**Hand-over after customer visit: tracked pool cleaning robot**

The customer supplies pool equipment to a large maker of packaged pools. They need a corded, tracked robot that cleans floor, walls and waterline, to go out with every pool. Volume is 30,000 a year. Their own customer reopens prices every year, so they ask for €145 ex works, without supply box and lead, and 3 % less in each of the next three years.

What they need:

- Pools up to 12 x 6 m and 4 m deep, IP68. The whole floor driven once within an hour.
- At least 14 m³/h of water through the filter. It must hold back dirt of 0.1 mm and take 3 litres, up to 1 kg of wet leaves.
- The owner empties the filter from above, without turning the machine over. Parts that wear on the pool's surface are changed without tools.
- It fits a storage bay 470 long, 440 wide and 340 mm high, and weighs at most 9.5 kg dry.
- It drains by itself when lifted. The grip must carry 180 N, for when someone hauls it out full.
- Their supply box gives isolated 30 V DC, 150 W at most. The floating lead is theirs too: 18 m, 7 mm thick, three cores (plus, minus, data).
- Chlorinated water up to 3 mg/l, and full sun on the poolside.
- No child's finger may reach moving blades through the outlet (IEC 61032, probe 18, 8.6 mm).
- 600 running hours within the three-year warranty.

On our side: we are a mid-sized maker of electromechanical consumer goods, with moulding, toolroom and assembly lines in house. Our regular suppliers cover castings, extrusions, sheet metal, turned and milled parts, springs, rubber, foam, textiles, tube work, plating, electronics and motors.

# The design

**What the pool asks of the machine**

- Floor: 72 m² in lanes of 200 mm is 360 m. Within an hour, with time for turns, that asks for more than 6 m/min; I aim near 10.
- Wall: weight under water counts, not weight in air. I aim for about 0.4 kg, or 4 N.
- Lifting: 180 N is 8 kg of machine and about 10 litres of water.
- Depth: 4 m of water is 0.04 N/mm² on every seal.
- Supply: 150 W at 30 V is 5 A for everything.

**Decisions**

1. **Filter in front, pump behind.** A pump above the filter would give a short body. But 3 litres on the basket's plan area of about 22,500 mm² needs 133 mm of height, and the pump with its duct about 160 mm. From the basket's floor at 40 mm that makes 333 mm, so 7 mm would remain for lid and outlet, and the pump would block the basket's way out. Side by side, the basket lifts straight out under a hinged lid.

2. **Three motors in one dry box.** One motor drives each track and one the pump. A separate brush motor would add another sealed shaft, so the tracks drive the brushes. Two track motors in line need 2 x 110.5 mm, plus 39.5 mm at each end for shaft and seals: 300 mm. Stacked, they take 223 mm, so in line the machine would be 469 mm wide, over the 440 allowed. They lie one above the other instead, 41 mm apart for 36 mm bodies, and the machine stays at 392 mm.

3. **Brushed motors and lip seals, for the price.** Brushless motors and magnetic couplings would last longer, but three of each work against €145. Each shaft leaves through two twin-lip pressure seals with grease between them. The box's cover sits on a 3 mm O-ring in a 2.3 mm groove. At 4 m the water presses it shut with 199 x 82 mm x 0.04 N/mm² = 650 N.

4. **One gear case for both sides.** The motor's 18-tooth pinion drives a stepped gear (22 and 14 teeth), which drives a 52-tooth ring inside the rear wheel. A 48-tooth gear and an 18-tooth idler carry the drive forward to a second stepped gear, which drives the front wheel. Pinion and idler sit diagonally opposite, so the same frame, turned round, meets the upper motor on the right and the lower one on the left. This saves a set of moulds.

5. **Track speed and pull.** The ratio is 22/18 x 52/14 = 4.54. At 110 rpm the wheel turns at 24 rpm, and 30 track teeth of 13.5 mm per turn give 9.8 m/min. Torque is 1.5 N m x 4.54 x 0.7 = 4.8 N m, or 74 N at the track's 64.5 mm radius and 148 N for both sides. A hard case is a dry deck with the machine full: 180 N x 0.8 = 144 N, against 148 N before the brushes take their share. On an assumed friction that isn't shown to be enough: the brushes' drag must be worked out, and the bridges' limit of 2 A checked against the sum. At rated torque the 14-tooth pinion sees 92 N on 7 mm of face, about 22 N/mm² at the root (92 / (7 x 2 x 0.3)), and a jam at the motor's peak doubles it to 44, still under acetal's yield of about 60. Fatigue over 3.2 million turns (600 h x 60 x 90) isn't shown and must be worked out from the material's data.

6. **Tracks that stretch on.** The track is one TPU loop, moulded 1 % short so that it needs no tensioner. Its pull is about 35 N in each run, still to be tested. The frame's rim rises inside the track to take that pull. The front wheel has no track teeth, so the two wheels need no timing.

7. **Brushes from the wheels' rings.** A 14-tooth pinion in each ring turns half a brush at 90 rpm. Its tips run at 26 m/min against 9.8 for the tracks, so they scrub. The vanes sweep 0.9 mm below the tracks and bend on the floor. They stand on a TPE mat that wraps round a core and snaps in.

8. **Water path and pump.** Water enters by a 230 x 30 mm mouth with a scraper behind it. It lifts a flap and passes 150 and then 60 micron mesh; the flap keeps leaves in when the pump stops. Left bare, three gaps would let dirt of 0.1 mm past the mesh: 0.2 to 0.8 mm round the inlet's spigot, about 2.6 mm beside the cable in the tub's rim and 1.5 mm under the pump's inner guide. So a TPE lip, 0.6 mm thick and welded under the fine basket, closes on the spigot; a TPE grommet fills the cable's slot; and a 2 mm foam ring, kept in place by a low rim on the deck, is squeezed to 1.5 mm under the guide. Two more gaps are still open in the model: 0.8 mm on each side of the motor box's peg, in its slot through the tub's floor, and 0.13 mm round the journal of each input pinion. A 4 mm foam washer round the peg, squeezed to 3.2 mm under the box, and a thin rubber washer between each side frame and the tub, which wipes the journal, must close them. The 70 mm impeller has 50 mm pitch. At 2,800 rpm, without slip, it would move 2.33 m/s through 3,619 mm², or 30 m³/h, so 14 m³/h allows it to lose half. Its shaft power is 0.27 N m at 2,800 rpm, 79 W.

9. **Holding on to the wall.** The pump leans 12° rearward. At an estimated 17 m³/h through the 65 mm duct the jet pushes back with 4.7 kg/s x 1.43 m/s = 6.7 N. Taken along the pump's axis that is 6.6 N onto the wall and 1.4 N up it; the cowl turns the jet somewhat further rearward. The tracks then need a friction of (3.9 - 1.4) / 6.6 = 0.4. About 1 litre of foam in four floats brings the weight in water down to that level.

10. **Handle and shell.** The handle band is one ASA moulding on four 4.2 mm screws, 45 N each at 180 N. The shell is ASA because it stands in the sun. The tub is PP, which chlorine hardly touches. Two silicone flaps under the floor shut under suction and drain the tub when it is lifted level.

11. **Cable and electronics.** The lead enters through a slotted sleeve. Two ribs with 5.8 mm bores bite its 7 mm jacket, so a pull stops there. It runs between tub and shell to a sealed M12 power plug on the motor box. One board holds both track bridges, the pump switch and an accelerometer.

**Making, at 30,000 a year**

- Injection moulding for nearly all pieces: ASA for what shows on top; PP for tub, baskets, guides and brush cores; glass-filled PP for gear frames, motor box and impeller; acetal for gears and wheels; TPU for tracks; TPE for brush mats, cable sleeve, cable grommet and inlet lip. Shells are mostly 2.5 mm thick, with draft.
- The gear frames' stub axles are milled parallel to 19.88 mm and the bush seats reamed, because draft would tilt the bushes.
- Motor cradle: galvanised steel from a progressive die. Output shafts: 316, turned, drilled, and ground under the seals. Brush axles: sawn 316 rod. Latch spring: coiled 304 wire.
- Flaps are pressed silicone, the scraper, the meshes and the guide's foam ring die-cut, the floats moulded from foam beads. The control board is FR4, assembled by machine.
- Bought: motors, seals, plain bushes, O-rings, plug and socket, pins, screws.

**Assembly and service**

1. Screw gearmotors and board to the cradle and the cradle into the housing; fit shafts and seals. Fit the pump motor to the cover, plug in, close and leak-test.
2. Give the tub its scraper, flaps, brush hoods and axles; screw in the motor box, connect the lead and press its grommet into the tub's rim.
3. Add brush cores, gear cases, wheels, tracks, side covers and brush mats.
4. Fit shell and rear cover, then foam ring, flow guides and impeller, floats, filter and lid.

For service, the side covers pull off by hand, the tracks stretch off and the mats unsnap. The motor box is opened only in a workshop.

**Check against the brief**

- Size 470 x 440 x 340 mm: met, about 419 over the brushes, 392 over the side covers and 305 over the outlet.
- Mass 9.5 kg: to be weighed; the estimate is 8 kg.
- Floor in an hour: 360 m at 9.8 m/min is 37 minutes plus turns. Coverage is to be tested.
- Walls: to be tested. Waterline: missed. Friction of 0.4 on wet tile is enough only while the machine is fully under water; at the waterline it weighs more as it emerges, and a clogged filter weakens the jet. More foam must therefore go into the rear, which stays under, about 0.1 litre for each newton that emerges. It takes room under the shell, and 0.4 litre would already float the machine, so it must still be checked that less than 4 N emerges by the time the front brush reaches the waterline. The foam's size and place are still to be worked out; the model that follows doesn't have it yet, and that holds up its release.
- Flow 14 m³/h: to be tested.
- Filter: volume met, about 3.7 litres. Lifting 1 kg of wet leaves by the cover's two snap catches is to be tested. Holding back 0.1 mm: missed until the gaps at the motor box's peg and the input pinions are closed, which holds up the release too. After that it is to be tested: the 60 micron mesh does, and the seals at the inlet, the cable and the pump's inner guide must do so too. The bare joints of tub to deck and basket to collar need a foam strip if they let dirt by. The lip must still let the basket lift out easily; that hand force is to be tested as well.
- Emptying from above: met. Wear parts without tools: brush mats and scraper snap in; the hand force for the tracks is to be tested.
- Handle 180 N: to be tested, from the band through the body to its screws in the tub. Draining: missed when it hangs from the grip, nose up, as the tub's rear then lies below the flaps and keeps water. It needs another flap at the rear end of the tub, which isn't in the model yet.
- IP68 at 4 m: to be tested on every box.
- 150 W: to be tested. The pump takes about 99 W. Both tracks at full rated torque would exceed the rest. In water they slip well before that, but if both jam, the bridges let through 2 x 2 A x 0.8, with the pump 6.5 A in all. The board must hold both tracks together to 1.6 A while the pump runs.
- Finger guard: met, slots of about 7 mm against 8.6.
- 600 hours in chlorine and sun: to be tested. Motor brushes, seal lips and acetal in chlorine are the weak spots, and the vanes wear by design. The output shafts' 316 is softer than the 45 HRC usual under lip seals, and should be hard-chromed there like the pump's.
- Price: not costed, neither the €145 nor the €132 after three cuts of 3 %; a costing must come before release. Brushed motors, lip seals, the shared gear case and moulded parts serve it.

design.py (build123d, millimetres) builds the pieces and their assembly, and ends with product, the parts list, where each made piece names the folder of its shop programs. Its other words: bodies: what moves as one, the first standing still; joins: how the copies of a body hold; joints: a tree, each at 0 in the pose drawn; after: joints that move first; holds_by: the pair that keeps a setting, or hand, or load; stops: copies that meet at the end of a range; couples: gears, screws, belts and cables; rolls: how it runs on the floor; springs: their two ends; cables: drawn only; order: each copy with the way it comes from, and how far; show: about six seconds of the product at work; comes_out: pulls right out; along: threaded on before the wire is fixed; limbs: a latch, tab or flap that bends as part of its piece; yearly: how many are made in a year; spec: the ratings, loads, sizes and flows of such a product; drives: what moves each axis; tools: tool points with their payload. Part 1 of 4:

FILE: design.py
"""Corded, tracked pool cleaning robot. x runs across, y to the rear, z up; the floor is z = 0."""

import functools
import math

from build123d import *


# ---- Mouldings and fasteners
WALL = 2.5
DRAFT = 0.6
SEAM = 0.3  # gap between neighbouring shells
PLAY = 0.25  # running clearance of moulded journals, on the diameter
GRIP = 0.05  # interference of press fits, on the diameter
VESTIGE = 0.6  # room for the stub of a gate
SMALL_SCREW, SMALL_PILOT, SMALL_CLEAR, SMALL_BOSS = 3.5, 2.8, 4, 7.6  # thread-forming screws
LARGE_SCREW, LARGE_PILOT, LARGE_CLEAR, LARGE_BOSS = 4.2, 3.3, 4.8, 8.8
PIN_D, PIN_L = 3, 14  # ISO 2338 and ISO 8742
CROSS_PIN_HOLE = 2.97

# ---- Shell
# Rows of the hull: z, half width, front y, rear y, radius of the front corners, of the rear corners
HULL_ROWS = [(100, 153.5, -193, 184, 66, 55), (130, 152.5, -188.5, 182.5, 66, 57), (168, 150.5, -179, 180, 67, 60), (208, 145, -165, 177, 66, 64), (246, 137.5, -148, 174, 61, 69), (264, 133, -134.5, 172, 55, 72), (280, 128.5, -116, 170, 48, 76), (296, 123.5, -92, 168, 40, 80)]
# Rows of the roof: y, height in the middle, half width, crown, fall of the shoulder at that width
ROOF_ROWS = [(-165, 274, 139, 3, 8), (-125, 272.3, 139, 3.5, 10), (-95, 270.8, 139, 8, 11), (-65, 270.3, 139, 10, 16), (-30, 272, 139, 10, 24), (25, 276.5, 139, 9, 28), (80, 282, 138, 8, 29), (120, 284.5, 130, 7, 29), (150, 282, 116, 7, 27), (168, 271, 102, 6, 23), (186, 248, 92, 5, 17)]
DECK_Z = 208
SEAM_FRONT, SEAM_KNEE_Y = (-146, 247), -40  # the lid's rim falls from the pillars to the deck
REAR_SEAM = [(66, DECK_Z - 4), (80, 246), (92, 260), (112, 265), (140, 261), (166, 254)]  # between lid and rear cover
REAR_TOP = REAR_SEAM[-1][1]
REBATE_FROM_Y, REBATE_LOW, REBATE_STEP = 102, (160, 187), (138.5, 170, 58)  # the rear cover reaches down over a step
BODY_HEM = [(0, 112), (110, 112), (130, 126), (146, 146), (200, 146)]  # x, z of the body's lower edge, under the apron
RECESS_Y, RECESS_FLOOR, RECESS_R = -141, 138, 36
RECESS_HALF = (87, 96)  # at the floor, at the lid
UPSTAND_Z, SILL_Z = 223, 210.5
WELL_HALF, WELL_FRONT = 130, -127
VENT_LEVELS, VENT_Y, VENT_H = (249, 239.5, 230), (103, 143), 5
LID_GATE_Y = 10  # on the left rim
AIR_HOLES, AIR_D = [(-99, -124), (99, -124), (0, -70)], 3
DECK_VENTS, DECK_VENT_D = [(s * 102, y) for s in (1, -1) for y in (-135, 155)], 5  # let the air out between tub and shell
BODY_SCREWS = [(s * x, y) for x, y in ((80, -129), (133, -20)) for s in (1, -1)]

# ---- Apron and skirt: the crease and the flared edge from the middle of the front to the rear, and the hem seen from the front
SKIRT_CREASE = [(0, -196, 127), (50, -195.5, 127), (88, -193.5, 128), (113, -186.5, 131), (134, -174, 140), (147, -157, 153), (153.5, -134, 163), (155, -105, 168), (155, -75, 171), (155, -20, 174), (154.5, 35, 176), (154, 85, 178), (153.5, 129, 180)]
SKIRT_FLARE = [(0, -202, 90), (50, -201, 90), (90, -198, 93), (118, -193, 105), (144, -186.5, 122), (162, -171.5, 136), (172, -144, 142), (174, -110, 143), (175, -75, 143), (175, -20, 143), (175, 35, 143), (175, 85, 143), (175, 139, 143)]
SKIRT_HEM = [(0, 89.6), (60, 90.2), (95, 94), (118, 105), (144, 124), (163, 139), (178, 144), (200, 144)]
PANEL_HALF, PANEL_LOW, PANEL_R, PANEL_DEEP = 53, 101, 14, 0.7
SKIRT_SCREWS, TAB_T = [(s * 160, y) for y in (-70, 20, 110) for s in (1, -1)], 3
TAB_Z = BODY_HEM[-1][1]

# ---- Handle band, in its own frame: y runs rearward and down, z = 0 is its top
BAND_TILT, BAND_H, BAND_NOSE = 23.5, 37.5, (-184, 214.5)
BAND_TOP = [(0, 0), (45, 0.3), (78, 1.5), (99, 8), (118, 19), (134, 31), (145, 47), (151, 76), (155, 125)]
BAND_LOW = [(0, 5), (45, 5.3), (78, 6), (101, 11), (122, 24), (138, 39), (148, 57), (153, 84), (156, 125)]
BAND_SEAM_X, GRIP_DEPTH, GATE_PAD_Z = 81, 18, -38
BAND_SCREW_X, BAND_SCREW_Z, BAND_SEAT_Y, BAND_PAD = 105, (-11, -26), 30, 3.2

# ---- Lid trim
SURROUND = [(0, 25), (21, 26), (35, 35), (44, 54), (53, 72), (66, 81), (83, 81), (95, 88), (94, 105), (86, 121), (70, 131), (40, 136), (0, 138)]
COWL_FOOT, COWL_FOOT_T = [(0, 28), (20, 29), (33, 38), (40, 58), (40.5, 85), (38, 109), (27, 125), (0, 129)], 2.6
COWL_ROWS = [(270, 39.5, 22, 125, 22, 30), (308, 31.5, 85, 123, 15, 20)]  # as the hull's
COWL_MOUTH = [(80, 307), (97, 294), (113, 288.5), (135, 286)]
COWL_SCREWS, WING_SCREWS = [(23, 39), (-23, 39)], [(75, 104), (-75, 104)]
CUP_Z, CUP_D = 265, 12.4  # seats of these screws under the lid
TRIM_GATES = [(x - (SMALL_BOSS + SMALL_PILOT) / 4, y) for x, y in (COWL_SCREWS[0], WING_SCREWS[0])]  # on the ends of two bosses
OUTLET_D = 66
HINGE_X, HINGE_Y, HINGE_R, LUG_T, HINGE_PIN_L, LID_OPEN = 50, 178.5, 4.5, 3.6, 30, 100
STRAP_HALF, STRAP_L, STRAP_FACE, STOP_HALF, STOP_TOP = 11, 23.5, 3, 7.6, 266  # the lid's two straps swing in under stops
LUG_XS = [s * HINGE_X + t * (STRAP_HALF + SEAM + LUG_T / 2) for s in (1, -1) for t in (1, -1)]
COVER_TOWER, COVER_FOOT = 14, 4
COVER_SCREWS = [(s * HINGE_X + t * (STOP_HALF + COVER_TOWER / 2), 147) for s in (1, -1) for t in (1, -1)]
LATCH_HALF, LATCH_TAB_Y, LATCH_TAB_Z, LATCH_NOTCH_Y = 43.5, -143, 212, -123.5
LATCH_FACE = [(-148.7, 247.3), (-139, 262), (-126.5, 274.8)]
LOOP_REAR, LOOP_T, LOOP_SLOT, LOOP_SLOT_Y = -103.5, 2.2, (54, 10), -118.5
LOOP_PADS = [(32, -114), (-32, -114)]
LATCH_PIVOT, LATCH_SWING, LATCH_LUG_X = (-131, 257), 5, 36.5
HOOK_HALF, HOOK_Y, HOOK_BARB, HOOK_PLAY = 12, -135, 2.5, 0.5
HOOK_LOW, HOOK_TIP, HOOK_SLOT = 193, (-132, -130.8), (HOOK_Y - 0.3, -125.5)  # the tip swings in 2.6 ahead of its place, and still inside the slot
BRACKET_SCREWS, BRACKET_Z = [(x, -112) for x in (-24, 0, 24)], 256
SPRING_D, SPRING_WIRE, SPRING_COILS, SPRING_FREE, SPRING_Z, SPRING_SEAT_Y = 6.3, 0.7, 8, 25, 240, -122
SPRING_FITTED = SPRING_SEAT_Y - LATCH_TAB_Y - WALL

# ---- Side drives, in their own frame: x along the track, y up, z outward from the back of the side frame
WHEEL_Y, AXLE_Z, SIDE_X = 135, 70, 130
WHEEL_R, TRACK_WEB, TRACK_Z, TRACK_W, TREADS = 63, 3, 15.5, 40, 48
GUIDE_W, GUIDE_H = 5, 3.7  # the track's inner rib
WHEEL_TEETH, TRACK_TEETH, TOOTH_L = 30, 70, 12  # 13.5 mm pitch in the middle of the track's web
TRACK_MID = TRACK_Z + TRACK_W / 2
TRACK_Y = WHEEL_Y - 2.5  # moulded 1 % short, so each run pulls with about 35 N; drawn as moulded, into the wheels
WHEEL_FACE, FLANGE_FACE, FLANGE_FROM = 51, 53.3, 50.5  # the toothed rear wheel's outer face, and the plain front wheel's flange
GROOVE_R, GROOVE_Z = WHEEL_R - GUIDE_H - 0.3, (TRACK_MID - GUIDE_W / 2 - 0.5, TRACK_MID + GUIDE_W / 2 + 0.5)
FRAME_R, FRAME_H, FRAME_RIB_X, FRAME_RIB_Y = 62.5, 14.5, 182.5, (-34, 18)
BEAM_Y, BEAM_HALF, BEAM_TOP = 60.5, (112, 100), 30  # between the wheels the frame's rim rises inside the track and bears its pull
COVER_PROFILE, INSET_R, INSET_Y = [(62.3, 56.5), (62.1, 58), (52, 63), (34, 66)], 24.5, 139
MODULE, PRESSURE_ANGLE, BACKLASH, SHIFT = 2, 20, 0.3, 0.3
INPUT_TEETH, CENTRAL_TEETH, STEP_TEETH, PINION_TEETH, RING_TEETH = 18, 48, 22, 14, 52
GEAR_Z, GEAR_W, RING_Z, PLATE_Z = 3.8, 8, 17, 12.2
POST_D, JOURNAL_D, STEM_END, STEM_BORE = 18, 16, -16.5, 9
PILOT_D, PILOT_L = 22, 2  # a ring round the input pinion locates the side frame in the tub
WHEEL_BUSH, PINION_BUSH = (20, 23, 21.5, 30, 1.5), (16, 18, 12, 24, 1)  # bore, seat, length, flange, its thickness
WEB_Z = RING_Z + GEAR_W
PINION_TOP, BRUSH_PINION_TOP = WEB_Z - 1, WEB_Z - 0.7  # the wheel's web keeps the brush pinion in
HUB_END, STUB_COLLAR, STUB_D = WEB_Z + WHEEL_BUSH[2] - WHEEL_BUSH[4], WEB_Z - WHEEL_BUSH[4] - SEAM, WHEEL_BUSH[0] - 0.12
CAP_Z, CAP_D = HUB_END + 0.3, 34
FRAME_SCREWS, TOWER_Z = [(s * 92, t * 42) for s in (1, -1) for t in (1, -1)], 8
PLATE_SCREWS = [(s * 48, t * 48) for s in (1, -1) for t in (1, -1)]
PINION_OFFSET = MODULE * (RING_TEETH - PINION_TEETH) / 2
STEP_Y = WHEEL_Y - PINION_OFFSET
TO_CENTRAL, TO_STEP = MODULE * (INPUT_TEETH + CENTRAL_TEETH) / 2, MODULE * (INPUT_TEETH + STEP_TEETH) / 2
INPUT_Y = (TO_CENTRAL**2 - TO_STEP**2 + STEP_Y**2) / (2 * STEP_Y)
INPUT_RISE = math.sqrt(TO_CENTRAL**2 - INPUT_Y**2)
INPUT_PLACES = [(s * INPUT_Y, s * INPUT_RISE) for s in (1, -1)]
STEP_PLACES = [(STEP_Y, 0), (-STEP_Y, 0)]
WHEEL_PLACES = [(WHEEL_Y, 0), (-WHEEL_Y, 0)]
SIDE_RATIO = STEP_TEETH / INPUT_TEETH * RING_TEETH / PINION_TEETH

# ---- Brushes, along the side drives' z; the rear pair is like the front pair
BRUSH_ANGLE = 41  # below the line of the axles
BRUSH_Y = WHEEL_Y + PINION_OFFSET * math.cos(math.radians(BRUSH_ANGLE))
BRUSH_DROP = PINION_OFFSET * math.sin(math.radians(BRUSH_ANGLE))
BRUSH_PLACES = [(s * BRUSH_Y, -BRUSH_DROP) for s in (1, -1)]
BRUSH_TURNS = (140, -20)
BRUSH_R, VANE_ROWS, VANE_T, VANE_LEAD, VANE_GAP, FIRST_GAP = 46, 18, 2.2, 55, 16, -15.5  # the vanes sweep 0.9 below the tracks, bend on the floor, and wear down with the treads
VANE_TAPER, WEAR_HOLE_D, WEAR_HOLE_R, WEAR_ROWS = 3, 2.5, 42, (2, 8, 14)
CORE_D, CORE_ENDS, CORE_WALL, HEX_AF, HEX_END = (42, 44.6), (-3.5, -125), 2.2, 13, -21
CORE_NOSE, SLEEVE_STRETCH, SLEEVE_SEAM = -0.4, 0.5, 2
MAT_TABS, MAT_TAB_L, MAT_TAB_T, MAT_BARB = (-25, -65, -105), 15, 2, 0.7
CORE_FLOOD, PLUG_FLOOD = (14.9, 7), (13.5, 8)  # circle and size of the three holes that flood and drain the core at each end
ROD_D, ROD_L, ROD_SEAT = 6, 240, 5.92
SUPPORT_R, SUPPORT_W, SUPPORT_SCREWS = 27, 5.4, [(12, -141), (-12, -141)]
HOOD_GAP = (-108, -134)  # corner of the opening for the cable clamp
HOOD_Z, HOOD_KNEE_Y, HOOD_LIP, HOOD_SCREWS = 100, -174, (-190, 87), [(x, -120) for x in (-90, 0, 90)]

# ---- Cable entry
SLEEVE_X, SLEEVE_Y, SLEEVE_TOP, SLEEVE_D, SLEEVE_BORE = -119, -193, 179, 18, 13
SLEEVE_SLOTS, SLEEVE_BEND, TAIL_Z, TAIL_END, TAIL_D, TAIL_COLLAR = (158, 146, 130), 21, 102, -160, 12.8, 14.4
# The cable clamp, in the left side drive's frame: two ribs bite the cable's jacket, two hold the sleeve behind its collar
CLAMP_Y, CLAMP_Z, CLAMP_HALF, CLAMP_DEEP, CLAMP_WALL, CLAMP_EAR, COLLAR_T = TAIL_Z - AXLE_Z, -SIDE_X - SLEEVE_X, 9.3, 8.2, 2, 3.5, 3
CLAMP_RIBS = [(151, 5.8), (156, 5.8), (164.2, 12.2), (169, 12.2)]  # place and bore
CLAMP_SCREWS = [(146, CLAMP_Y - 8.3), (164, CLAMP_Y + 13.2)]
BRUSH_ROOM = BRUSH_R + 1.5  # the clamp keeps out of this circle round the brush below it
CABLE_D, NOTCH_X, NOTCH_Y, NOTCH_ANGLE = 7, -127, 44, 53

# ---- Chassis tub
TUB_Z, TUB_WALL, TUB_R, SHELF_Z = 15, 2.8, 13, 114
TUB_TOP = DECK_Z - WALL
CABLE_Z = TUB_TOP - 6  # where the cable crosses the rim
TUB_HALF, TUB_END = 126.6, 114  # at the floor
TUB_FRONT, TUB_REAR = -124.5, 142.5  # at the rim
MOUTH_HALF, MOUTH_Y, MOUTH_W = 115, -77, 30
SPIGOT_HALF, SPIGOT_W, SPIGOT_Z, SPIGOT_LEAD = 86, 22, (36, 55), (1.2, 3)
CENTRING_Z, CENTRING_PLAY, CENTRING_X = (57, 72), 0.45, (70, 95)  # ribs that lead the basket's foot onto the spigot
SCRAPER_Y, SCRAPER, SCRAPER_SLOT = -52, (230, 12, 2), 5
SCRAPER_TABS, SCRAPER_TAB = (-100, -50, 0, 50, 100), 8
DRAIN_X, DRAIN_Y, DRAIN_FLAP, FLAP_T, STUD_D, STUD_BARB = 60, -20, (62, 42), 1.5, 4, 0.6
DRAIN_STUDS = [(x, -16) for x in (-22, 0, 22)]

# ---- Filter
BASKET_Y, BASKET_Z, COLLAR_Z, BASKET_WALL, BASKET_R, BASKET_NEST = -55, 40, 220, 2, 14, 3.6
BASKET_HALF, BASKET_DEPTH = (118, 121.5), (48.5, 60.5)  # half sizes of the fine basket at its floor and its rim
FLANGE_W, MESH_T, MESH_LAP = 5, 0.3, 4
CHIMNEY_OUT, CHIMNEY_LONG, CUFF_OUT, CUFF_TOP = WALL + 0.2, 0.6, WALL + 0.7 + BASKET_WALL, 68  # inner faces, out from the spigot's bore
LIFT_TAB_X, LIFT_TAB_W, LIFT_TAB_OUT = 55, 30, 11
COVER_VENTS = [(s * 105, BASKET_Y + t * 42) for s in (1, -1) for t in (1, -1)]
CHIMNEY_Z, FLAP_STUDS, FLAP_OPEN = 85, [(x, MOUTH_Y - 9.5) for x in (-66, -22, 22, 66)], 70
INLET_FLAP, INLET_FLAP_STUDS = (2 * SPIGOT_HALF + 6, SPIGOT_W + 8), [(x, y - MOUTH_Y) for x, y in FLAP_STUDS]
LIP_T, LIP_OUT = 0.6, CHIMNEY_OUT + 4.3  # the lip is moulded 0.5 tight on the spigot, and drawn as fitted
CATCH_L, CATCH_W, CATCH_BARB, HANDLE_HALF, HANDLE_W, HANDLE_TOP = 56, 20, 1.3, 52, 18, 265.5
FLOAT_X, FLOAT_Y, FLOAT_SIZE, FLOAT_PEGS = 94, 73, (60, 110, 40), (-28, 28)
TRIM_X, TRIM_Y, TRIM_SIZE, TRIM_PEGS = 89, 101.5, (68, 72, 64), (-18, 18)

# ---- Motor block
BOX_HALF, BOX_FRONT, BOX_REAR, BOX_R, BOX_WALL, BOX_Z, BOX_TOP = 95, 15, 88, 10, 3.5, 21, 113  # inside, at the flange
FLANGE_T, CORD_D, GROOVE_OUT, GROOVE_W, GROOVE_DEEP, SCREW_OUT = 4.5, 3, 4.6, 4, 2.3, 11.3
HAUNCH, END_SCREW = 4, (105, 7)  # the screws at the ends: x, and how far outside the centres of the corners
SIDE_SCREWS = [(s * x, y) for x in (31, 80) for s in (1, -1) for y in (BOX_FRONT - SCREW_OUT, BOX_REAR + SCREW_OUT)]
END_SCREWS = [(s * END_SCREW[0], y) for s in (1, -1) for y in (BOX_FRONT + BOX_R - END_SCREW[1], BOX_REAR - BOX_R + END_SCREW[1])]
BOX_SCREWS = SIDE_SCREWS + END_SCREWS
BOX_PEGS, BOX_PEG_D = [(80, INPUT_Y), (-80, INPUT_Y)], 4.5  # under the drive shafts, in a hole and a slot of the tub's floor
BOX_FEET = [(s * 101.5, y) for s in (1, -1) for y in (28, 75)]
BOX_LID_T = 3.2
MOTOR_X, MOTOR_D, GEARBOX_L, CAN_L, ENCODER_L = 72, 36, 39.5, 57, 14
MOTOR_BACK = -GEARBOX_L - CAN_L - ENCODER_L
MOTOR_PILOT, MOTOR_PCD, MOTOR_SHAFT, MOTOR_SHAFT_L, SPRING_PIN_L = 22, 28, 8, 20, 16
CARRIER_D, CARRIER_Z = 14, (-9, -7)  # the planet carrier's shoulder behind the gearbox's bearing keeps its shaft in
SHAFT_X, SHAFT_D, SHAFT_L, SHAFT_STEP, SOCKET_L, SPRING_PIN_AT, CROSS_PIN_AT = 76, 15, 45, 36, 17, 9, 41
# Each shaft leaves through two seals with grease between them, each on its own shoulder: where they start, and their seats
DRIVE_SEALS, SEAL_W, NOSE_X, NOSE_D = [(96.5, 24), (104.3, 26)], 7, 111.5, 32.6
CRADLE_T, CRADLE_BEND, CRADLE_Y, CRADLE_Z, CRADLE_TOE, CRADLE_REAR, PLATE_HALF = 2, 2, 41, 34, 17.5, 84.5, 17
SEAT_Y, SEAT_T, SEAT_DEEP = 80, 2.4, 5  # a notch in each end plate straddles a column of the housing, which sets the motor on the seals' axis
REST_X, REST_D, REST_H = 18, 6, 1.7  # each motor's tail lies between a pad of the cradle and a rib of the housing, which aim its shaft through the seals
REST_PLACES = [(-s * REST_X, AXLE_Z + s * INPUT_RISE) for s in (1, -1)]
CRADLE_SCREWS = [(s * 63, y) for s in (1, -1) for y in (22.8, 32.7)]
BOARD_SIZE, BOARD_CORNER, BOARD_T, BOARD_Z, STANDOFF_D, STANDOFF_L = (108, 62), 3, 1.6, 73, 4.2, 8
BOARD_HOLES = [(s * 49, t * 26) for s in (1, -1) for t in (1, -1)]
PLUG_X, PLUG_Y, PLUG_Z = 52, 11, 4.5  # mouths of the four sockets at the board's ends
SUPPLY_AT, SUPPLY_SEAT, SUPPLY_D, NUT_AF = (-68, -18), 10, 16, 22  # the supply socket, in the pump's frame; M16 x 1.5
SUPPLY_TAIL, PLUG_THREAD, PLUG_DEEP, PLUG_L = 15, 12, 4.5, 55  # IEC 61076-2-111, M12 x 1

# ---- Pump, in its own frame: z along the shaft from the top of the motor housing
PUMP_Y, PUMP_TILT = 52, 12
PUMP_D, PUMP_L, PUMP_FACE, PUMP_PILOT, PUMP_PCD = 63, 82, 88, 18, 42
PUMP_SHAFT, PUMP_NECK, PUMP_FLAT, PUMP_SHOULDER, PUMP_TIP = 8, 6, 5, 114, 130
TOWER_TOP = PUMP_FACE + BOX_WALL
PUMP_SEALS, GLAND_D, GLAND_TOP = [(TOWER_TOP, 22), (TOWER_TOP + 8, 24)], 30.5, 107
GUIDE_SEAT, GUIDE_SCREWS = 103, [(28, 0), (-28, 0)]
IMPELLER_D, IMPELLER_HUB, TIP_GAP, BLADES, BLADE_SPAN, BLADE_Z, BLADE_PITCH, BLADE_T = 70, 24, 1, 5, 60, 127, 50, 2.2
THROAT_R = IMPELLER_D / 2 + TIP_GAP
SOCKET_R = THROAT_R + 2.2
BELL_R, BELL_Z, THROAT_Z, SOCKET_Z, GUIDE_TOP, OUTLET_Z = 53, 104, 124, 143, 149, 276
GUIDE_RING_R, VANE_KNEE_R, VANE_TOP, DUCT_TOP, DUCT_SLOPE = 32.5, 30, 154, 178, 4  # the duct ends 1 mm under the lid
GUARD_RS, GUARD_T = (19.7, 28.3), 1.9  # two rings leave slots of 7 mm; a child's finger is 8.6 (IEC 61032, probe 18)
EAR_R, EAR_W, EAR_T = 47.5, 8.6, 3
EAR_SCREWS = [(EAR_R, 0), (-EAR_R, 0)]
OUTLET_Y = PUMP_Y + (OUTLET_Z - BOX_TOP) * math.tan(math.radians(PUMP_TILT))
INTAKE_Y, INTAKE_D = 70.5, 102
GUIDE_SEAL_D, GUIDE_SEAL_T = (INTAKE_D + 1, INTAKE_D + 13), 1.5  # foam, 2 thick before the guide squeezes it

SIDE = Plane.YZ.offset(SIDE_X).location * Pos(0, AXLE_Z)
OTHER_SIDE = Rot(0, 0, 180)
SIDES = [SIDE, OTHER_SIDE * SIDE]  # right and left: the same pieces, turned round
ENDS = [Pos(), OTHER_SIDE]  # front and rear
DRIVE_PLACES = [side * Pos(*at) for side, at in zip(SIDES, INPUT_PLACES)]
BAND_AT = Pos(0, *BAND_NOSE) * Rot(-BAND_TILT, 0, 0)
PUMP_AT = Pos(0, PUMP_Y, BOX_TOP) * Rot(-PUMP_TILT, 0, 0)
BOARD_AT = Pos(0, CRADLE_Y + CRADLE_T - STANDOFF_L, BOARD_Z) * Rot(90, 0, 0)
FLIP = Rot(180, 0, 0)


# ---------------------------------------------------------------- Shapes that many pieces share


def lean(height, angle=DRAFT):
    return abs(height) * math.tan(math.radians(angle))


def post(d, z0, z1, angle=DRAFT):
    """A round boss or cored hole, d across at z0, that narrows toward z1."""
    start = Plane((0, 0, z0), z_dir=(0, 0, z1 - z0))
    return Solid.make_cone(d / 2, d / 2 - lean(z1 - z0, angle), abs(z1 - z0), start) if angle else Solid.make_cylinder(d / 2, abs(z1 - z0), start)


def bore(d, z0, z1):
    return post(d, z0, z1, 0)


def pilot(d, z0, z1):
    """A cored hole for a thread-forming screw, d across at half its depth; its pin draws out at z0."""
    return post(d + lean(z1 - z0), z0, z1)


def outline(x0, x1, y0, y1, z, front=0, rear=None):
    """A level rectangle, with radii at its front and rear corners."""
    if not front:
        return Wire.make_polygon([(x0, y0, z), (x1, y0, z), (x1, y1, z), (x0, y1, z)])
    rear = rear or front
    corners = [(x1 - front, y0 + front, front, -90), (x1 - rear, y1 - rear, rear, 0), (x0 + rear, y1 - rear, rear, 90), (x0 + front, y0 + front, front, 180)]
    arcs = [Edge.make_circle(r, Plane((x, y, z)), a, a + 90) for x, y, r, a in corners]
    return Wire([e for a, b in zip(arcs[-1:] + arcs, arcs) for e in (Edge.make_line(a @ 1, b @ 0), b)])


def block(x0, x1, y0, y1, z0, z1, r=0, angle=DRAFT):
    """A rib, pad or pocket of these sizes at z0 that narrows toward z1."""
    d = lean(z1 - z0, angle)
    return Solid.make_loft([outline(x0, x1, y0, y1, z0, r), outline(x0 + d, x1 - d, y0 + d, y1 - d, z1, r and r - d)], ruled=True)


def turned(points):
    """A section of (radius, z) turned about z."""
    return Solid.revolve(Face(Wire.make_polygon([(r, 0, z) for r, z in points])), 360, Axis.Z)


def across(edges, x0, x1):
    """A side view, as points (y, z) or as edges in the plane x = 0, drawn out from x0 to x1."""
    wire = Wire(edges) if isinstance(edges[0], Edge) else Wire.make_polygon([(0, y, z) for y, z in edges])
    return Solid.extrude(Face(wire).moved(Pos(x0, 0, 0)), (x1 - x0, 0, 0))


def fin(points, t, start, toward, along="z"):
    """A rib about the plane x = 0 with the side view (y, z), t thick at start and thinner toward the other value of z (or y)."""
    half = lambda y, z: t / 2 - lean(1) * ((z if along == "z" else y) - start) * math.copysign(1, toward - start)
    faces = [Wire.make_polygon([(s * half(y, z), y, z) for y, z in points]) for s in (-1, 1)]
    return Solid.make_loft(faces, ruled=True)


def lines(*points):
    return [Edge.make_line(a, b) for a, b in zip(points, points[1:])]


def whole(half):
    """A list of points from the middle outward, with its mirror image in x."""
    return [(-p[0], *p[1:]) for p in half[:0:-1]] + list(half)


def horseshoe(half):
    """A smooth curve through the points of both sides, closed by a line."""
    points = [Vector(p) for p in whole(half)]
    return Wire([Edge.make_spline(points, parameters=list(range(len(points)))), Edge.make_line(points[-1], points[0])])


def inset(points, d):
    """Points (x, y) from the middle of the front, round the right side, moved inward by d."""
    around = [(-points[1][0], points[1][1]), *points, (-points[-2][0], points[-2][1]) if points[-1][0] == 0 else points[-1]]
    ways = [Vector(b[0] - a[0], b[1] - a[1]).normalized() for a, b in zip(around, around[2:])]
    return [(p[0] - d * w.Y, p[1] + d * w.X) for p, w in zip(points, ways)]


def island(half, d, z0, z1):
    """An upright prism on a smooth symmetric outline, inset by d."""
    curve = Edge.make_spline([Vector(x, y, z0) for x, y in whole(inset(half, d))[1:]], periodic=True)
    return Solid.extrude(Face(Wire([curve])), (0, 0, z1 - z0))


def slopes(values, over):
    last = len(values) - 1
    return [(values[min(k + 1, last)] - values[max(k - 1, 0)]) / (over[min(k + 1, last)] - over[max(k - 1, 0)]) for k in range(last + 1)]


def gear_outline(teeth, shift=0, thin=BACKLASH / 2, tip=1, root=1.25, z=0):
    """Involute teeth, the first on +x; each flank is the arc through three of its points."""
    pitch, alpha = MODULE * teeth / 2, math.radians(PRESSURE_ANGLE)
    base, top, low = pitch * math.cos(alpha), pitch + MODULE * (tip + shift), pitch - MODULE * (root - shift)
    involute = lambda r: math.tan(math.acos(base / r)) - math.acos(base / r)
    half = lambda r: (MODULE * (math.pi / 2 + 2 * shift * math.tan(alpha)) - thin) / (2 * pitch) + involute(pitch) - involute(max(r, base))
    start, edges = max(low, base), []
    for k in range(teeth):
        at = lambda r, a: Vector(r * math.cos(a + k * math.tau / teeth), r * math.sin(a + k * math.tau / teeth), z)
        radii = (start, (start + top) / 2, top)
        edges += lines(at(low, -half(low)), at(start, -half(start))) if low < start else []
        edges += [Edge.make_three_point_arc(*(at(r, -half(r)) for r in radii)), Edge.make_line(at(top, -half(top)), at(top, half(top))), Edge.make_three_point_arc(*(at(r, half(r)) for r in radii[::-1]))]
        edges += lines(at(start, half(start)), at(low, half(low))) if low < start else []
        edges += lines(at(low, half(low)), at(low, math.tau / teeth - half(low)))
    return Wire(edges)


def root_radius(teeth, shift=0):
    return MODULE * (teeth / 2 - 1.25 + shift)


# ---------------------------------------------------------------- The skin that the shells are cut from; d is the depth under it


@functools.cache
def hull(d=0):
    forward = slopes([r[2] for r in HULL_ROWS], [r[0] for r in HULL_ROWS])
    return Solid.make_loft([outline(d - w, w - d, y0 + d * math.hypot(1, s), y1 - d, z, r0 - d, r1 - d) for (z, w, y0, y1, r0, r1), s in zip(HULL_ROWS, forward)])


@functools.cache
def roof(d=0):
    shares = (0, 0.25, 0.5, 0.68, 0.8, 0.9, 0.98, 1.05, 1.14, 1.26, 1.4)
    shoulder = lambda u: u**7 if u <= 1.05 else 1.05**7 + 7 * 1.05**6 * (u - 1.05)
    grid = [[Vector(u * half, y, top - crown * u * u - fall * shoulder(u)) for u in shares] for y, top, half, crown, fall in ROOF_ROWS]
    sections = []
    for k, row in enumerate(grid):
        side = []
        for j, p in enumerate(row):
            over = row[min(j + 1, len(row) - 1)] - row[j - 1] if j else Vector(1, 0, 0)
            normal = over.cross(grid[min(k + 1, len(grid) - 1)][j] - grid[max(k - 1, 0)][j]).normalized()
            flat = Vector(normal.X, 0, normal.Z)
            side.append(tuple(p - flat * (d / flat.length**2)))
        points = [Vector(p) for p in whole(side)]
        foot = [Vector(p.X, p.Y, 100) for p in (points[-1], points[0])]
        run = [math.copysign(u + 0.08 * shoulder(u), s) for s, u in whole([(u, u) for u in shares])]
        sections.append(Wire([Edge.make_spline(points, parameters=run), *lines(points[-1], *foot, points[0])]))
    return Solid.make_loft(sections)


@functools.cache
def skirt(d=0):
    crease, flare = [Vector(p) for p in SKIRT_CREASE], [Vector(p) for p in SKIRT_FLARE]
    top, low = [], []
    for k, (a, b) in enumerate(zip(crease, flare)):
        along = crease[min(k + 1, len(crease) - 1)] - crease[k - 1] if k else Vector(1, 0, 0)
        down = (b - a).normalized()
        inward = along.cross(down).normalized() * d
        end = Vector(0, -d if k == len(crease) - 1 else 0, 0)
        top.append(a + inward + down * (d * 0.7) + end)
        low.append(b + inward + down * 9 + end)
    ledge = [(p.X * 0.88, p.Y * (0.9 if p.Y < 0 else 1) - 0.3, p.Z + 3) for p in top]
    rings = [[(p.X * 1.02, p.Y * 1.02, 60) for p in low], [tuple(p) for p in low], [tuple(p) for p in top], ledge, [(x * 0.7, y * 0.7, 192 - d) for x, y, _ in ledge]]
    return Solid.make_loft([horseshoe(ring) for ring in rings], ruled=True)


def under_hem(half, smooth=False):
    """All that lies below a lower edge, given as (x, z) from the middle outward."""
    points = [Vector(x, -260, z) for x, z in whole(half)]
    edges = [Edge.make_spline(points)] if smooth else lines(*points)
    ends = [Vector(s * 260, -260, z) for s, z in ((1, half[-1][1]), (1, 0), (-1, 0), (-1, half[-1][1]))]
    return Solid.extrude(Face(Wire(edges + lines(points[-1], *ends, points[0]))), (0, 520, 0))


def under_seam(d=0):
    """All that lies below the lid's rim and the deck."""
    (y, z), knee = SEAM_FRONT, SEAM_KNEE_Y
    return across([(-260, z - d), (y, z - d), (knee, DECK_Z - d), (260, DECK_Z - d), (260, 0), (-260, 0)], -260, 260)


def over_rebate(d=0):
    """All that lies above the rear cover's lower edge."""
    (y, z), start = REBATE_LOW, REBATE_FROM_Y
    rise = (DECK_Z - z) / (y - start) * 20
    return across([(start - 20, DECK_Z + rise - d), (y, z - d), (260, z - d), (260, 330), (start - 20, 330)], -260, 260)


def behind_seam(d=0):
    """The rear cover's share of the skin."""
    curve = [Vector(0, y - d, z + d) for y, z in REAR_SEAM]
    return across([Edge.make_spline(curve, [Vector(0, 0.3, 1), Vector(0, 1, -0.2)]), *lines(curve[-1], (0, 260, REAR_TOP + d), (0, 260, 150), (0, curve[0].Y, 150), curve[0])], -260, 260)


def recess(d=0):
    """The scoop behind the handle."""
    (low, high), r = RECESS_HALF, RECESS_R + d
    z0, z1, sections = RECESS_FLOOR - d, 270, []
    for y, rise, narrow in ((RECESS_Y - 70, -4, 0), (RECESS_Y - 40, 0, 0), (RECESS_Y - 17, 6, 0.5), (RECESS_Y - 5, 17, 1), (RECESS_Y - 1, 32, 1.2)):
        a, b, z = low + d - narrow, high + 2 + d - narrow, z0 + rise
        wire = Wire.make_polygon([(-a, y + d, z), (a, y + d, z), (b, y + d + lean(z1 - z), z1), (-b, y + d + lean(z1 - z), z1)])
        sections.append(wire.fillet_2d(r, wire.vertices().sort_by(Axis.Z)[:2]))
    return Solid.make_loft(sections)


def band_form(d=0):
    """The band's outer form in its own frame: slightly barrelled, and thinner toward its nose for draft."""
    middle = [((a[0] + b[0]) / 2, (a[1] + b[1]) / 2) for a, b in zip(BAND_TOP, BAND_LOW)]
    level = lambda points, z, tip: horseshoe([(x, y, z + tip * lean(y - BAND_TOP[-1][1] - 1)) for x, y in points])
    return Solid.make_loft([level(inset(BAND_TOP, d), 1 - d, -1), level(inset(middle, d - 1), -BAND_H / 2, 0), level(inset(BAND_LOW, d), d - BAND_H - 1, 1)])


# ---------------------------------------------------------------- Shell


def body_form(d=0):
    """The upper body's solid, d under its outer faces."""
    half, rear, r = REBATE_STEP
    with BuildPart() as form:
        add(hull(d))
        add(under_seam(d), mode=Mode.INTERSECT)
        add(over_rebate(d).cut(block(d - half, half - d, -100, rear - d, 170, 260, r - d)), mode=Mode.SUBTRACT)
        add(recess(d), mode=Mode.SUBTRACT)
        add(block(-WELL_HALF - d, WELL_HALF + d, WELL_FRONT - d, 20, DECK_Z - d, 270, 22 + d, -1), mode=Mode.SUBTRACT)
        add(block(-RECESS_HALF[1] + 3 - d, RECESS_HALF[1] - 3 + d, RECESS_Y - 5, WELL_FRONT + 10, DECK_Z - d, 270, angle=-1), mode=Mode.SUBTRACT)
    return form.part


def basket_form(z0, z1, d=0):
    """The fine basket's outside between two heights, inset by d."""
    size = lambda pair, z: pair[0] + (pair[1] - pair[0]) * (z - BASKET_Z) / (COLLAR_Z - BASKET_Z) - d
    return Solid.make_loft([outline(-size(BASKET_HALF, z), size(BASKET_HALF, z), BASKET_Y - size(BASKET_DEPTH, z), BASKET_Y + size(BASKET_DEPTH, z), z, BASKET_R - d) for z in (z0, z1)], ruled=True)


def rim_block(out, z0, z1, angle=DRAFT):
    """A block on the outline of the basket's rim, larger by out."""
    w, h = BASKET_HALF[1] + out, BASKET_DEPTH[1] + out
    return block(-w, w, BASKET_Y - h, BASKET_Y + h, z0, z1, BASKET_R + out, angle)


def band_screw_places():
    """On the band's seats, z along the screws toward their heads."""
    return [Pos(s * BAND_SCREW_X, BAND_SEAT_Y, z) * Rot(-90, 0, 0) for s in (1, -1) for z in BAND_SCREW_Z]


def band_screw_way(side, d=0):
    """The body's pocket for two of the band's bosses and the holes for their screws, cored level from the front; grown by d."""
    upper, lower = [BAND_AT * place for place in band_screw_places() if place.position.X * side > 0]
    slant, middle = math.tan(math.radians(BAND_TILT)), (upper.position + lower.position) / 2
    with BuildPart() as way:
        with BuildSketch(Plane.XZ.offset(-middle.Y - 9)):
            with Locations((middle.X, middle.Z + 1.5)):
                SlotOverall(upper.position.Z - lower.position.Z + LARGE_BOSS + 4 + 2 * d, LARGE_BOSS + 1 + 2 * d, rotation=90)
        extrude(amount=80, taper=-1)
        split(bisect_by=Plane(upper).offset(d), keep=Keep.BOTTOM)
        for seat in (upper.position, lower.position):
            with BuildSketch(Plane.XZ.offset(-seat.Y - BAND_PAD - 2)):
                with Locations((seat.X, seat.Z - BAND_PAD * slant / 2)):
                    SlotOverall(LARGE_CLEAR + BAND_PAD * slant + 2 * d, LARGE_CLEAR - 0.3 + 2 * d, rotation=90)
            extrude(amount=BAND_PAD + 6, taper=-1)
    return way.part


def niche(d, top, low):
    """The upright hollow that the cable sleeve stands in, grown by d."""
    return post(SLEEVE_D + 3 + 2 * d, top, low, 1).moved(Pos(SLEEVE_X, SLEEVE_Y))


def make_upper_body():
    with BuildPart() as body:
        add(body_form())
        with Locations(*[(x, y) for x, y in SKIRT_SCREWS if x > 0]):  # tabs that carry the skirt
            tabs = add(block(-13, 5, -6, 6, TAB_Z, TAB_Z + TAB_T, 3))
        add(mirror(tabs, Plane.YZ, mode=Mode.PRIVATE))
        add(body_form(WALL), mode=Mode.SUBTRACT)
        add(under_hem(BODY_HEM), mode=Mode.SUBTRACT)
        for s in (1, -1):  # pads under the heads of the band's screws
            top, low, y = BAND_SCREW_Z[0] + 6, BAND_SCREW_Z[1] - 6, BAND_SEAT_Y + BAND_PAD
            ramp = 8 / math.tan(math.radians(BAND_TILT - 2))
            pad = fin([(y - 8, low), (y, low), (y, top), (y - 8, top + ramp)], 12, top, low)
            add((BAND_AT * Pos(s * BAND_SCREW_X, 0) * pad) & hull(WALL / 2))
        add([band_screw_way(1), band_screw_way(-1)], mode=Mode.SUBTRACT)
        # the recess's back wall goes on above the deck, with a notch for the latch
        add(block(-RECESS_HALF[1] + 2, RECESS_HALF[1] - 2, RECESS_Y - 2, RECESS_Y + WALL - 0.5, DECK_Z - 1, UPSTAND_Z).cut(recess()))
        with BuildSketch(Plane.XZ.offset(-RECESS_Y - 4)):
            with Locations((0, SILL_Z + 20)):
                RectangleRounded(2 * LATCH_HALF + 2, 40, 8)
        extrude(amount=8, mode=Mode.SUBTRACT)
        (edge, far), under = HOOK_SLOT, DECK_Z - WALL - 1  # slot for the hook, with a lead-in
        add(across([(edge, under), (far, under), (far, DECK_Z + 1), (edge - 1, DECK_Z + 1), (edge, DECK_Z - 1)], -HOOK_HALF - 1, HOOK_HALF + 1), mode=Mode.SUBTRACT)
        with Locations(*DECK_VENTS):
            add(bore(DECK_VENT_D, under, SEAM_FRONT[1]), mode=Mode.SUBTRACT)
        add(rim_block(0.8 + WALL, DECK_Z - 1, COLLAR_Z))  # collar that the baskets hang in
        add(rim_block(0.8, COLLAR_Z + 1, DECK_Z - WALL - 1), mode=Mode.SUBTRACT)
        with Locations(*[(s * FLOAT_X, FLOAT_Y + y) for s in (1, -1) for y in FLOAT_PEGS]):
            add(post(8, DECK_Z - 1, DECK_Z + 22))
            add(post(4.4, DECK_Z + 22, DECK_Z), mode=Mode.SUBTRACT)
        with Locations(*[(s * TRIM_X, TRIM_Y + y) for s in (1, -1) for y in TRIM_PEGS]):
            add(post(8, DECK_Z - 1, DECK_Z - WALL - 22))
            add(post(4.4, DECK_Z - WALL - 22, DECK_Z - WALL), mode=Mode.SUBTRACT)
        rim = GUIDE_SEAL_D[1] + 0.4  # a low rim keeps the foam ring under the pump's guide in place
        add(Pos(0, INTAKE_Y) * post(rim + 3, DECK_Z - 1, DECK_Z + 1.2).cut(post(rim, DECK_Z + 2, DECK_Z - 2)))
        with BuildSketch(Plane.XY.offset(DECK_Z - WALL - 1)):
            with Locations((0, INTAKE_Y)):
                Circle(INTAKE_D / 2)
            with Locations(*BODY_SCREWS, *COVER_SCREWS):
                Circle(LARGE_CLEAR / 2)
        extrude(amount=WALL + 2, mode=Mode.SUBTRACT)
        with Locations(*SKIRT_SCREWS):
            add(bore(SMALL_CLEAR, TAB_Z - 1, TAB_Z + TAB_T + 1), mode=Mode.SUBTRACT)
        add(niche(WALL + 0.5, 175, 100), mode=Mode.SUBTRACT)
        side, rear = -HULL_ROWS[3][1], HULL_ROWS[2][3]  # room for the gates of lid and rear cover
        add(block(side - 1, side + 2, LID_GATE_Y - 8, LID_GATE_Y + 8, DECK_Z, DECK_Z - VESTIGE), mode=Mode.SUBTRACT)
        add(block(-3, 3, rear - 6, rear, REBATE_LOW[1], REBATE_LOW[1] - VESTIGE), mode=Mode.SUBTRACT)
    return body.part


def make_apron():
    with BuildPart() as apron:
        add(skirt())
        with BuildSketch(Plane.XZ.offset(180)):
            with Locations((0, PANEL_LOW + 30)):
                Trapezoid(2 * PANEL_HALF + 8, 60, 84, rotation=180)
            fillet(vertices().group_by(Axis.Y)[0], PANEL_R)
        panel = extrude(amount=40, mode=Mode.PRIVATE)
        add(panel.cut(skirt().moved(Pos(0, PANEL_DEEP, 0.2))), mode=Mode.SUBTRACT)  # shallow front panel
        lining = niche(WALL, 170, TAIL_Z + SLEEVE_BEND)
        bosses = [post(SMALL_BOSS + 0.6, 180, TAB_Z + TAB_T).moved(Pos(x, y)) for x, y in SKIRT_SCREWS]
        add(skirt(WALL).cut(lining, *bosses), mode=Mode.SUBTRACT)
        add(hull(-SEAM).cut(lining), mode=Mode.SUBTRACT)
        add([under_hem(SKIRT_HEM, True), block(-178, 178, 100, 150, 50, SKIRT_HEM[-1][1] - 0.5, angle=0)], mode=Mode.SUBTRACT)
        add(niche(0, 170, 90), mode=Mode.SUBTRACT)  # open below for the sleeve's elbow
        with Locations(*SKIRT_SCREWS):
            add(pilot(SMALL_PILOT, TAB_Z + TAB_T, TAB_Z + TAB_T + 11.5), mode=Mode.SUBTRACT)
    return apron.part


def grip_gap(d=0):
    """The fingers' room behind the band, in the band's frame."""
    return block(-RECESS_HALF[1] - d, RECESS_HALF[1] + d, GRIP_DEPTH - d, 140, -70, 30, 8, 0)


def make_handle_band():
    bosses = [place * post(LARGE_BOSS + 0.6, -28, 0) for place in band_screw_places()]
    with BuildPart() as band:
        add(band_form())
        ribs = [Pos(x, 0, -BAND_H / 2) * Rot(-90, 0, 0) * block(-0.8, 0.8, -BAND_H, BAND_H, 0, GRIP_DEPTH - 3) for x in (-66, -22, 22, 66)]
        add(band_form(WALL).cut(*ribs, *bosses), mode=Mode.SUBTRACT)
        add([(BAND_AT.inverse() * hull(-SEAM)).cut(*bosses), grip_gap()], mode=Mode.SUBTRACT)
        add(BAND_AT.inverse() * skirt().moved(Pos(0, 0, SEAM)), mode=Mode.SUBTRACT)
        with Locations(*band_screw_places()):
            add(pilot(LARGE_PILOT, 0, -16), mode=Mode.SUBTRACT)
        add(block(-4, 4, GRIP_DEPTH - 2.5, GRIP_DEPTH, GATE_PAD_Z, 1 - BAND_H, angle=0))  # gate pad under the grip
        for s in (1, -1):  # the two seams, as grooves in one moulding
            add(block(s * BAND_SEAM_X - 0.5, s * BAND_SEAM_X + 0.5, -5, 9, -BAND_H - 3, 3, angle=0).cut(band_form().moved(Pos(0, 0.6, 0))), mode=Mode.SUBTRACT)
    return band.part


def hinge_places():
    """On the lid's axis at both knuckles, z outward."""
    return [Pos(s * HINGE_X, HINGE_Y, REAR_TOP) * Rot(0, s * 90, 0) for s in (1, -1)]


def strap_slot():
    """The way of a lid's strap through the rear cover's wall, about x = 0."""
    return block(-STRAP_HALF - SEAM, STRAP_HALF + SEAM, HINGE_Y - 9, HINGE_Y + 12, REAR_TOP - STRAP_L - 1, REAR_TOP, angle=0)


def lid_stop(side):
    """The tooth that one edge of a strap meets when the lid is open, about the strap's middle."""
    opened = lambda down: Vector(0, -STRAP_FACE - lean(STRAP_L - down), -down).rotate(Axis.X, -LID_OPEN) + Vector(0, HINGE_Y, REAR_TOP)
    front, rear = opened(STRAP_L + 3), opened(STRAP_L - 6)
    return across([(front.Y, front.Z), (rear.Y, rear.Z), (rear.Y, STOP_TOP), (front.Y, STOP_TOP)], side * STOP_HALF, side * (STRAP_HALF + 1))


def stop_post():
    """The head of a rib of the rear cover, from the side."""
    return [(HINGE_Y - 27, REAR_TOP - 4), (HINGE_Y - 9.5, REAR_TOP - 4), (HINGE_Y - 16, STOP_TOP), (HINGE_Y - 27, STOP_TOP)]


def vent_slots(side):
    with BuildPart() as slots:
        with BuildSketch(Plane.YZ.offset(side * 180)):
            with Locations(*[(sum(VENT_Y) / 2, z) for z in VENT_LEVELS]):
                RectangleRounded(VENT_Y[1] - VENT_Y[0] + 1.5, VENT_H + 1.5, 2.6)
        extrude(amount=-side * 95, taper=DRAFT)
    return slots.part


def hinge_lug():
    wall, low = HINGE_Y - 6.5, REAR_TOP - 24
    with BuildPart() as lug:
        with BuildSketch(Plane.YZ):
            with Locations((HINGE_Y, REAR_TOP)):
                Circle(HINGE_R)
            Polygon((wall, low), (wall + 2.5, low), (HINGE_Y + HINGE_R - 0.4, REAR_TOP - 1.8), (HINGE_Y, REAR_TOP - 1), (wall, REAR_TOP - 1), align=None)
        extrude(amount=LUG_T, both=True)
        add(fin([(wall, low), (wall + 15, low), (wall + 15, REAR_TOP + 9), (wall, REAR_TOP + 9)], LUG_T, wall, HINGE_Y, "y"), mode=Mode.INTERSECT)
    return lug.part


def make_rear_cover():
    ribs = [fin([(HINGE_Y - 27, DECK_Z), (HINGE_Y + 8, DECK_Z), (HINGE_Y + 8, 280), (HINGE_Y - 27, 280)], LUG_T, STOP_TOP, DECK_Z).moved(Pos(x, 0)) for x in LUG_XS]
    with BuildPart() as cover:
        add(hull() & roof())
        add(behind_seam(), mode=Mode.INTERSECT)
        with Locations(*[(x, 0) for x in LUG_XS]):
            add(hinge_lug())
        add((hull(WALL) & roof(WALL)).cut(*ribs), mode=Mode.SUBTRACT)
        add(under_seam().cut(over_rebate()), mode=Mode.SUBTRACT)
        with Locations(*[(x, 0) for x in LUG_XS]):
            add(fin(stop_post(), LUG_T, STOP_TOP, DECK_Z))
        with Locations((HINGE_X, 0), (-HINGE_X, 0)):
            add(strap_slot(), mode=Mode.SUBTRACT)
            add([lid_stop(1), lid_stop(-1)])
        with Locations(*COVER_SCREWS):  # screw towers take the pull of the stops
            add(post(COVER_TOWER, STOP_TOP, DECK_Z))
            add([post(COVER_TOWER - 4.3, STOP_TOP, DECK_Z + COVER_FOOT), bore(LARGE_CLEAR, DECK_Z, DECK_Z + COVER_FOOT)], mode=Mode.SUBTRACT)
        add([vent_slots(1), vent_slots(-1)], mode=Mode.SUBTRACT)
        with Locations(*hinge_places()):
            add(bore(PIN_D + PLAY, -HINGE_PIN_L / 2, HINGE_PIN_L / 2), mode=Mode.SUBTRACT)
    return cover.part


def lid_form(d=0):
    """The lid's solid, d under its outer faces, with the bed of the outlet surround."""
    return (hull(d) & roof(d)).cut(island(SURROUND, -SEAM - d, 255, 300).cut(roof(WALL + 0.1 + d)))


def latch_notch():
    return block(-LATCH_HALF - 1, LATCH_HALF + 1, -170, LATCH_NOTCH_Y + 0.6, 215, 285)

def make_lid():
    cups = [post(CUP_D + 3.4, 290, CUP_Z).moved(Pos(x, y)) for x, y in COWL_SCREWS + WING_SCREWS]
    bosses = [post(SMALL_BOSS + 0.4, 280, BRACKET_Z + WALL).moved(Pos(x, y)) for x, y in BRACKET_SCREWS]
    cheek = lambda points: [fin([(HINGE_Y + y, REAR_TOP + z) for y, z in points], 3.2, 280, REAR_TOP).moved(Pos(s * HINGE_X + t * (STOP_HALF - 2), 0)) for s in (1, -1) for t in (1, -1)]
    ribs = cheek([(-52.5, 36), (-52.5, 28), (-17.5, 0), (0, 0), (0, 36)])
    with BuildPart() as lid:
        add(lid_form())
        add(lid_form(WALL).cut(*cups, *bosses, *ribs), mode=Mode.SUBTRACT)
        add([under_seam(), behind_seam(SEAM)], mode=Mode.SUBTRACT)
        with BuildSketch(Plane.XZ.offset(-RECESS_Y - WALL)):  # tongue in the handle recess
            with Locations((0, UPSTAND_Z + SEAM + 25)):
                RectangleRounded(2 * RECESS_HALF[1] - 7, 50, 6)
        tongue = extrude(amount=2 * WALL, both=True, mode=Mode.PRIVATE) & block(-100, 100, RECESS_Y - 0.4, RECESS_Y + WALL + 0.2, 270, UPSTAND_Z)
        add(tongue & hull(WALL / 2))
        add(latch_notch(), mode=Mode.SUBTRACT)
        seat = LATCH_FACE[-1][1] - LOOP_T
        with BuildSketch(Plane.XY.offset(seat - 2.5)):  # the island in the latch's loop
            with Locations((0, LOOP_SLOT_Y - 0.5)):
                SlotOverall(LOOP_SLOT[0] - 2, LOOP_SLOT[1] - 2.6)
        extrude(amount=2.5 + LOOP_T - 0.8, taper=3)
        with Locations(*LOOP_PADS):  # the loop rests on its two arms
            add(block(-3.5, 3.5, -2, 2, seat - 2.5, seat + lean(LOOP_PADS[0][1] - 2 - LATCH_FACE[-1][0] - 1.5), 1.5))
        with Locations(*COWL_SCREWS, *WING_SCREWS):
            add([post(CUP_D - 1, 290, CUP_Z + 2), bore(SMALL_CLEAR, CUP_Z - 1, CUP_Z + 3)], mode=Mode.SUBTRACT)
        with Locations(*TRIM_GATES):
            add(post(3.4, CUP_Z + 2, CUP_Z + 2 - VESTIGE), mode=Mode.SUBTRACT)
        with Locations(*BRACKET_SCREWS):
            add(pilot(SMALL_PILOT, BRACKET_Z + WALL, BRACKET_Z + 14), mode=Mode.SUBTRACT)
        with Locations(*AIR_HOLES):
            add(bore(AIR_D, 255, 285), mode=Mode.SUBTRACT)
        add(outlet_hole(), mode=Mode.SUBTRACT)
        for s in (1, -1):  # hinge barrels
            with BuildSketch(Plane.YZ.offset(s * HINGE_X)):
                with Locations((HINGE_Y, REAR_TOP)):
                    Circle(HINGE_R)
                    Polygon((0, SEAM), (0, HINGE_R), (-7.2, HINGE_R + 1.2), (-6.6, SEAM), align=None)
            extrude(amount=STRAP_HALF, both=True)
        with Locations((HINGE_X, HINGE_Y), (-HINGE_X, HINGE_Y)):  # straps, braced by cheeks that run on as ribs
            add(block(-STRAP_HALF, STRAP_HALF, -STRAP_FACE - lean(STRAP_L), 1.5, REAR_TOP, REAR_TOP - STRAP_L))
        add(cheek([(-28.75, 9), (-17.5, 0), (-STRAP_FACE, -STRAP_L), (-1, -STRAP_L), (-1, 1), (-6.8, 1), (-7.6, 9)]))
        with Locations(*hinge_places()):
            add(bore(PIN_D - GRIP, -STRAP_HALF, STRAP_HALF), mode=Mode.SUBTRACT)
    return lid.part


def outlet_hole():
    return bore(OUTLET_D, 265, 295).moved(Pos(0, OUTLET_Y))


def trim_bosses(places, d):
    """Screw bosses that reach from under the lid's trim into the lid's cups."""
    return [post(SMALL_BOSS + 0.6, 300, CUP_Z + 2).moved(Pos(x, y)) & roof(d) for x, y in places]


def make_outlet_surround():
    with BuildPart() as surround:
        add(island(SURROUND, 0, 255, 300) & roof())
        add(roof(WALL), mode=Mode.SUBTRACT)
        add(trim_bosses(WING_SCREWS, WALL / 2))
        with Locations(*WING_SCREWS):
            add(pilot(SMALL_PILOT, CUP_Z + 2, CUP_Z + 10.5), mode=Mode.SUBTRACT)
        with Locations(*COWL_SCREWS):
            add(bore(CUP_D - 2.5, 265, 295), mode=Mode.SUBTRACT)
        add(outlet_hole(), mode=Mode.SUBTRACT)
    return surround.part


def cowl_form(d=0):
    (z0, _, y0, *_), (z1, _, y1, *_) = COWL_ROWS
    nose = d * math.hypot(1, (y1 - y0) / (z1 - z0))
    return Solid.make_loft([outline(d - w, w - d, a + nose, b - d, z, r0 - d, r1 - d) for z, w, a, b, r0, r1 in COWL_ROWS], ruled=True)


def cowl_mouth(d=0):
    curve = [Vector(0, y, z - d) for y, z in COWL_MOUTH]
    return across([Edge.make_spline(curve), *lines(curve[-1], (0, curve[-1].Y, 330), (0, curve[0].Y - 10, 330), (0, curve[0].Y - 10, curve[0].Z), curve[0])], -60, 60)


def make_outlet_cowl():
    with BuildPart() as cowl:
        add(island(COWL_FOOT, 0, 265, 295) & roof(-COWL_FOOT_T))
        add(cowl_form())
        add([cowl_form(WALL), roof(-0.1), cowl_mouth()], mode=Mode.SUBTRACT)
        with Locations(*COWL_SCREWS):
            add(post(SMALL_BOSS + 0.2, 279, CUP_Z + 2))
            add(pilot(SMALL_PILOT, CUP_Z + 2, CUP_Z + 11), mode=Mode.SUBTRACT)
    return cowl.part


def latch_pin_places():
    return [Pos(s * LATCH_LUG_X, *LATCH_PIVOT) * Rot(0, s * 90, 0) for s in (1, -1)]


def make_latch():
    (y0, z0), (y1, z1), (y2, z2) = LATCH_FACE
    back, catch = LATCH_TAB_Y + WALL, DECK_Z - WALL - HOOK_PLAY
    with BuildPart() as latch:
        with BuildSketch(Plane.YZ):
            with BuildLine():
                ThreePointArc(*LATCH_FACE)
                Polyline((y2, z2), (y2 + 1.5, z2), (y2 + 1.5, z2 - LOOP_T), (y2 + 1, z2 - LOOP_T))
                ThreePointArc((y2 + 1, z2 - LOOP_T), (y1 + 2, z1 - 1.6), (y0 + 4.2, z0 + 2))
                Polyline((y0 + 4.2, z0 + 2), (back, z0 + 1.8), (back, z0 - 2), (LATCH_TAB_Y, z0 - 2), (y0, z0 - 0.6), (y0, z0))
            make_face()
        extrude(amount=LATCH_HALF, both=True)
        with BuildSketch(Plane.XZ.offset(-back)):  # the tab that the finger pushes
            with Locations((0, LATCH_TAB_Z)):
                Rectangle(2 * LATCH_HALF - 1, z0 - 1 - LATCH_TAB_Z, align=(Align.CENTER, Align.MIN))
            fillet(vertices().group_by(Axis.Y)[0], 7)
        extrude(amount=WALL)
        with BuildSketch(Plane.XY.offset(z2 - LOOP_T)):  # the loop on top of the lid
            with BuildLine():
                Spline(whole([(0, LOOP_REAR), (22, LOOP_REAR - 0.7), (36, LOOP_REAR - 6), (LATCH_HALF - 0.2, y2 + 1.2)]))
                Line((LATCH_HALF - 0.2, y2 + 1.2), (0.2 - LATCH_HALF, y2 + 1.2))
            make_face()
            with Locations((0, LOOP_SLOT_Y)):
                SlotOverall(*LOOP_SLOT, mode=Mode.SUBTRACT)
        extrude(amount=LOOP_T)
        add(across([(y2 + 1.5, z2 - LOOP_T), (y2 + 31.5, z2 - LOOP_T), (y2 + 31.5, z2 - LOOP_T + lean(30))], -LATCH_HALF, LATCH_HALF), mode=Mode.SUBTRACT)
        barb = [(HOOK_Y, catch), (HOOK_Y - HOOK_BARB, catch), (HOOK_Y - HOOK_BARB, catch - 0.8)]  # its ramp runs down to the tip
        hook = [(back, LATCH_TAB_Z), (HOOK_Y, LATCH_TAB_Z - 0.1), *barb, *[(y, HOOK_LOW) for y in HOOK_TIP], (HOOK_Y + WALL, catch - 1), (HOOK_Y + WALL, LATCH_TAB_Z + 2.8), (back, LATCH_TAB_Z + 3)]
        add(across(hook, -HOOK_HALF, HOOK_HALF))
        with BuildSketch(Plane.YZ):
            with Locations(LATCH_PIVOT):
                Circle(4)
                Polygon((0, -4), (0, 4), (-7, 4.2), (-12.5, -4.3), align=None)
                Circle((PIN_D + PLAY) / 2, mode=Mode.SUBTRACT)
        ear = extrude(amount=2, both=True, mode=Mode.PRIVATE) & fin([(y0, z0), (y2 + 1, z0), (y2 + 1, z2), (y0, z2)], 3, LATCH_PIVOT[0], y2, "y")
        with Locations((LATCH_LUG_X + 1.5, 0), (-LATCH_LUG_X - 1.5, 0)):
            add(ear)
        with Locations(Pos(0, back, SPRING_Z) * Rot(-90, 0, 0)):
            add(post(SPRING_D - 2 * SPRING_WIRE - 0.6, 0, 5, 2))
    return latch.part
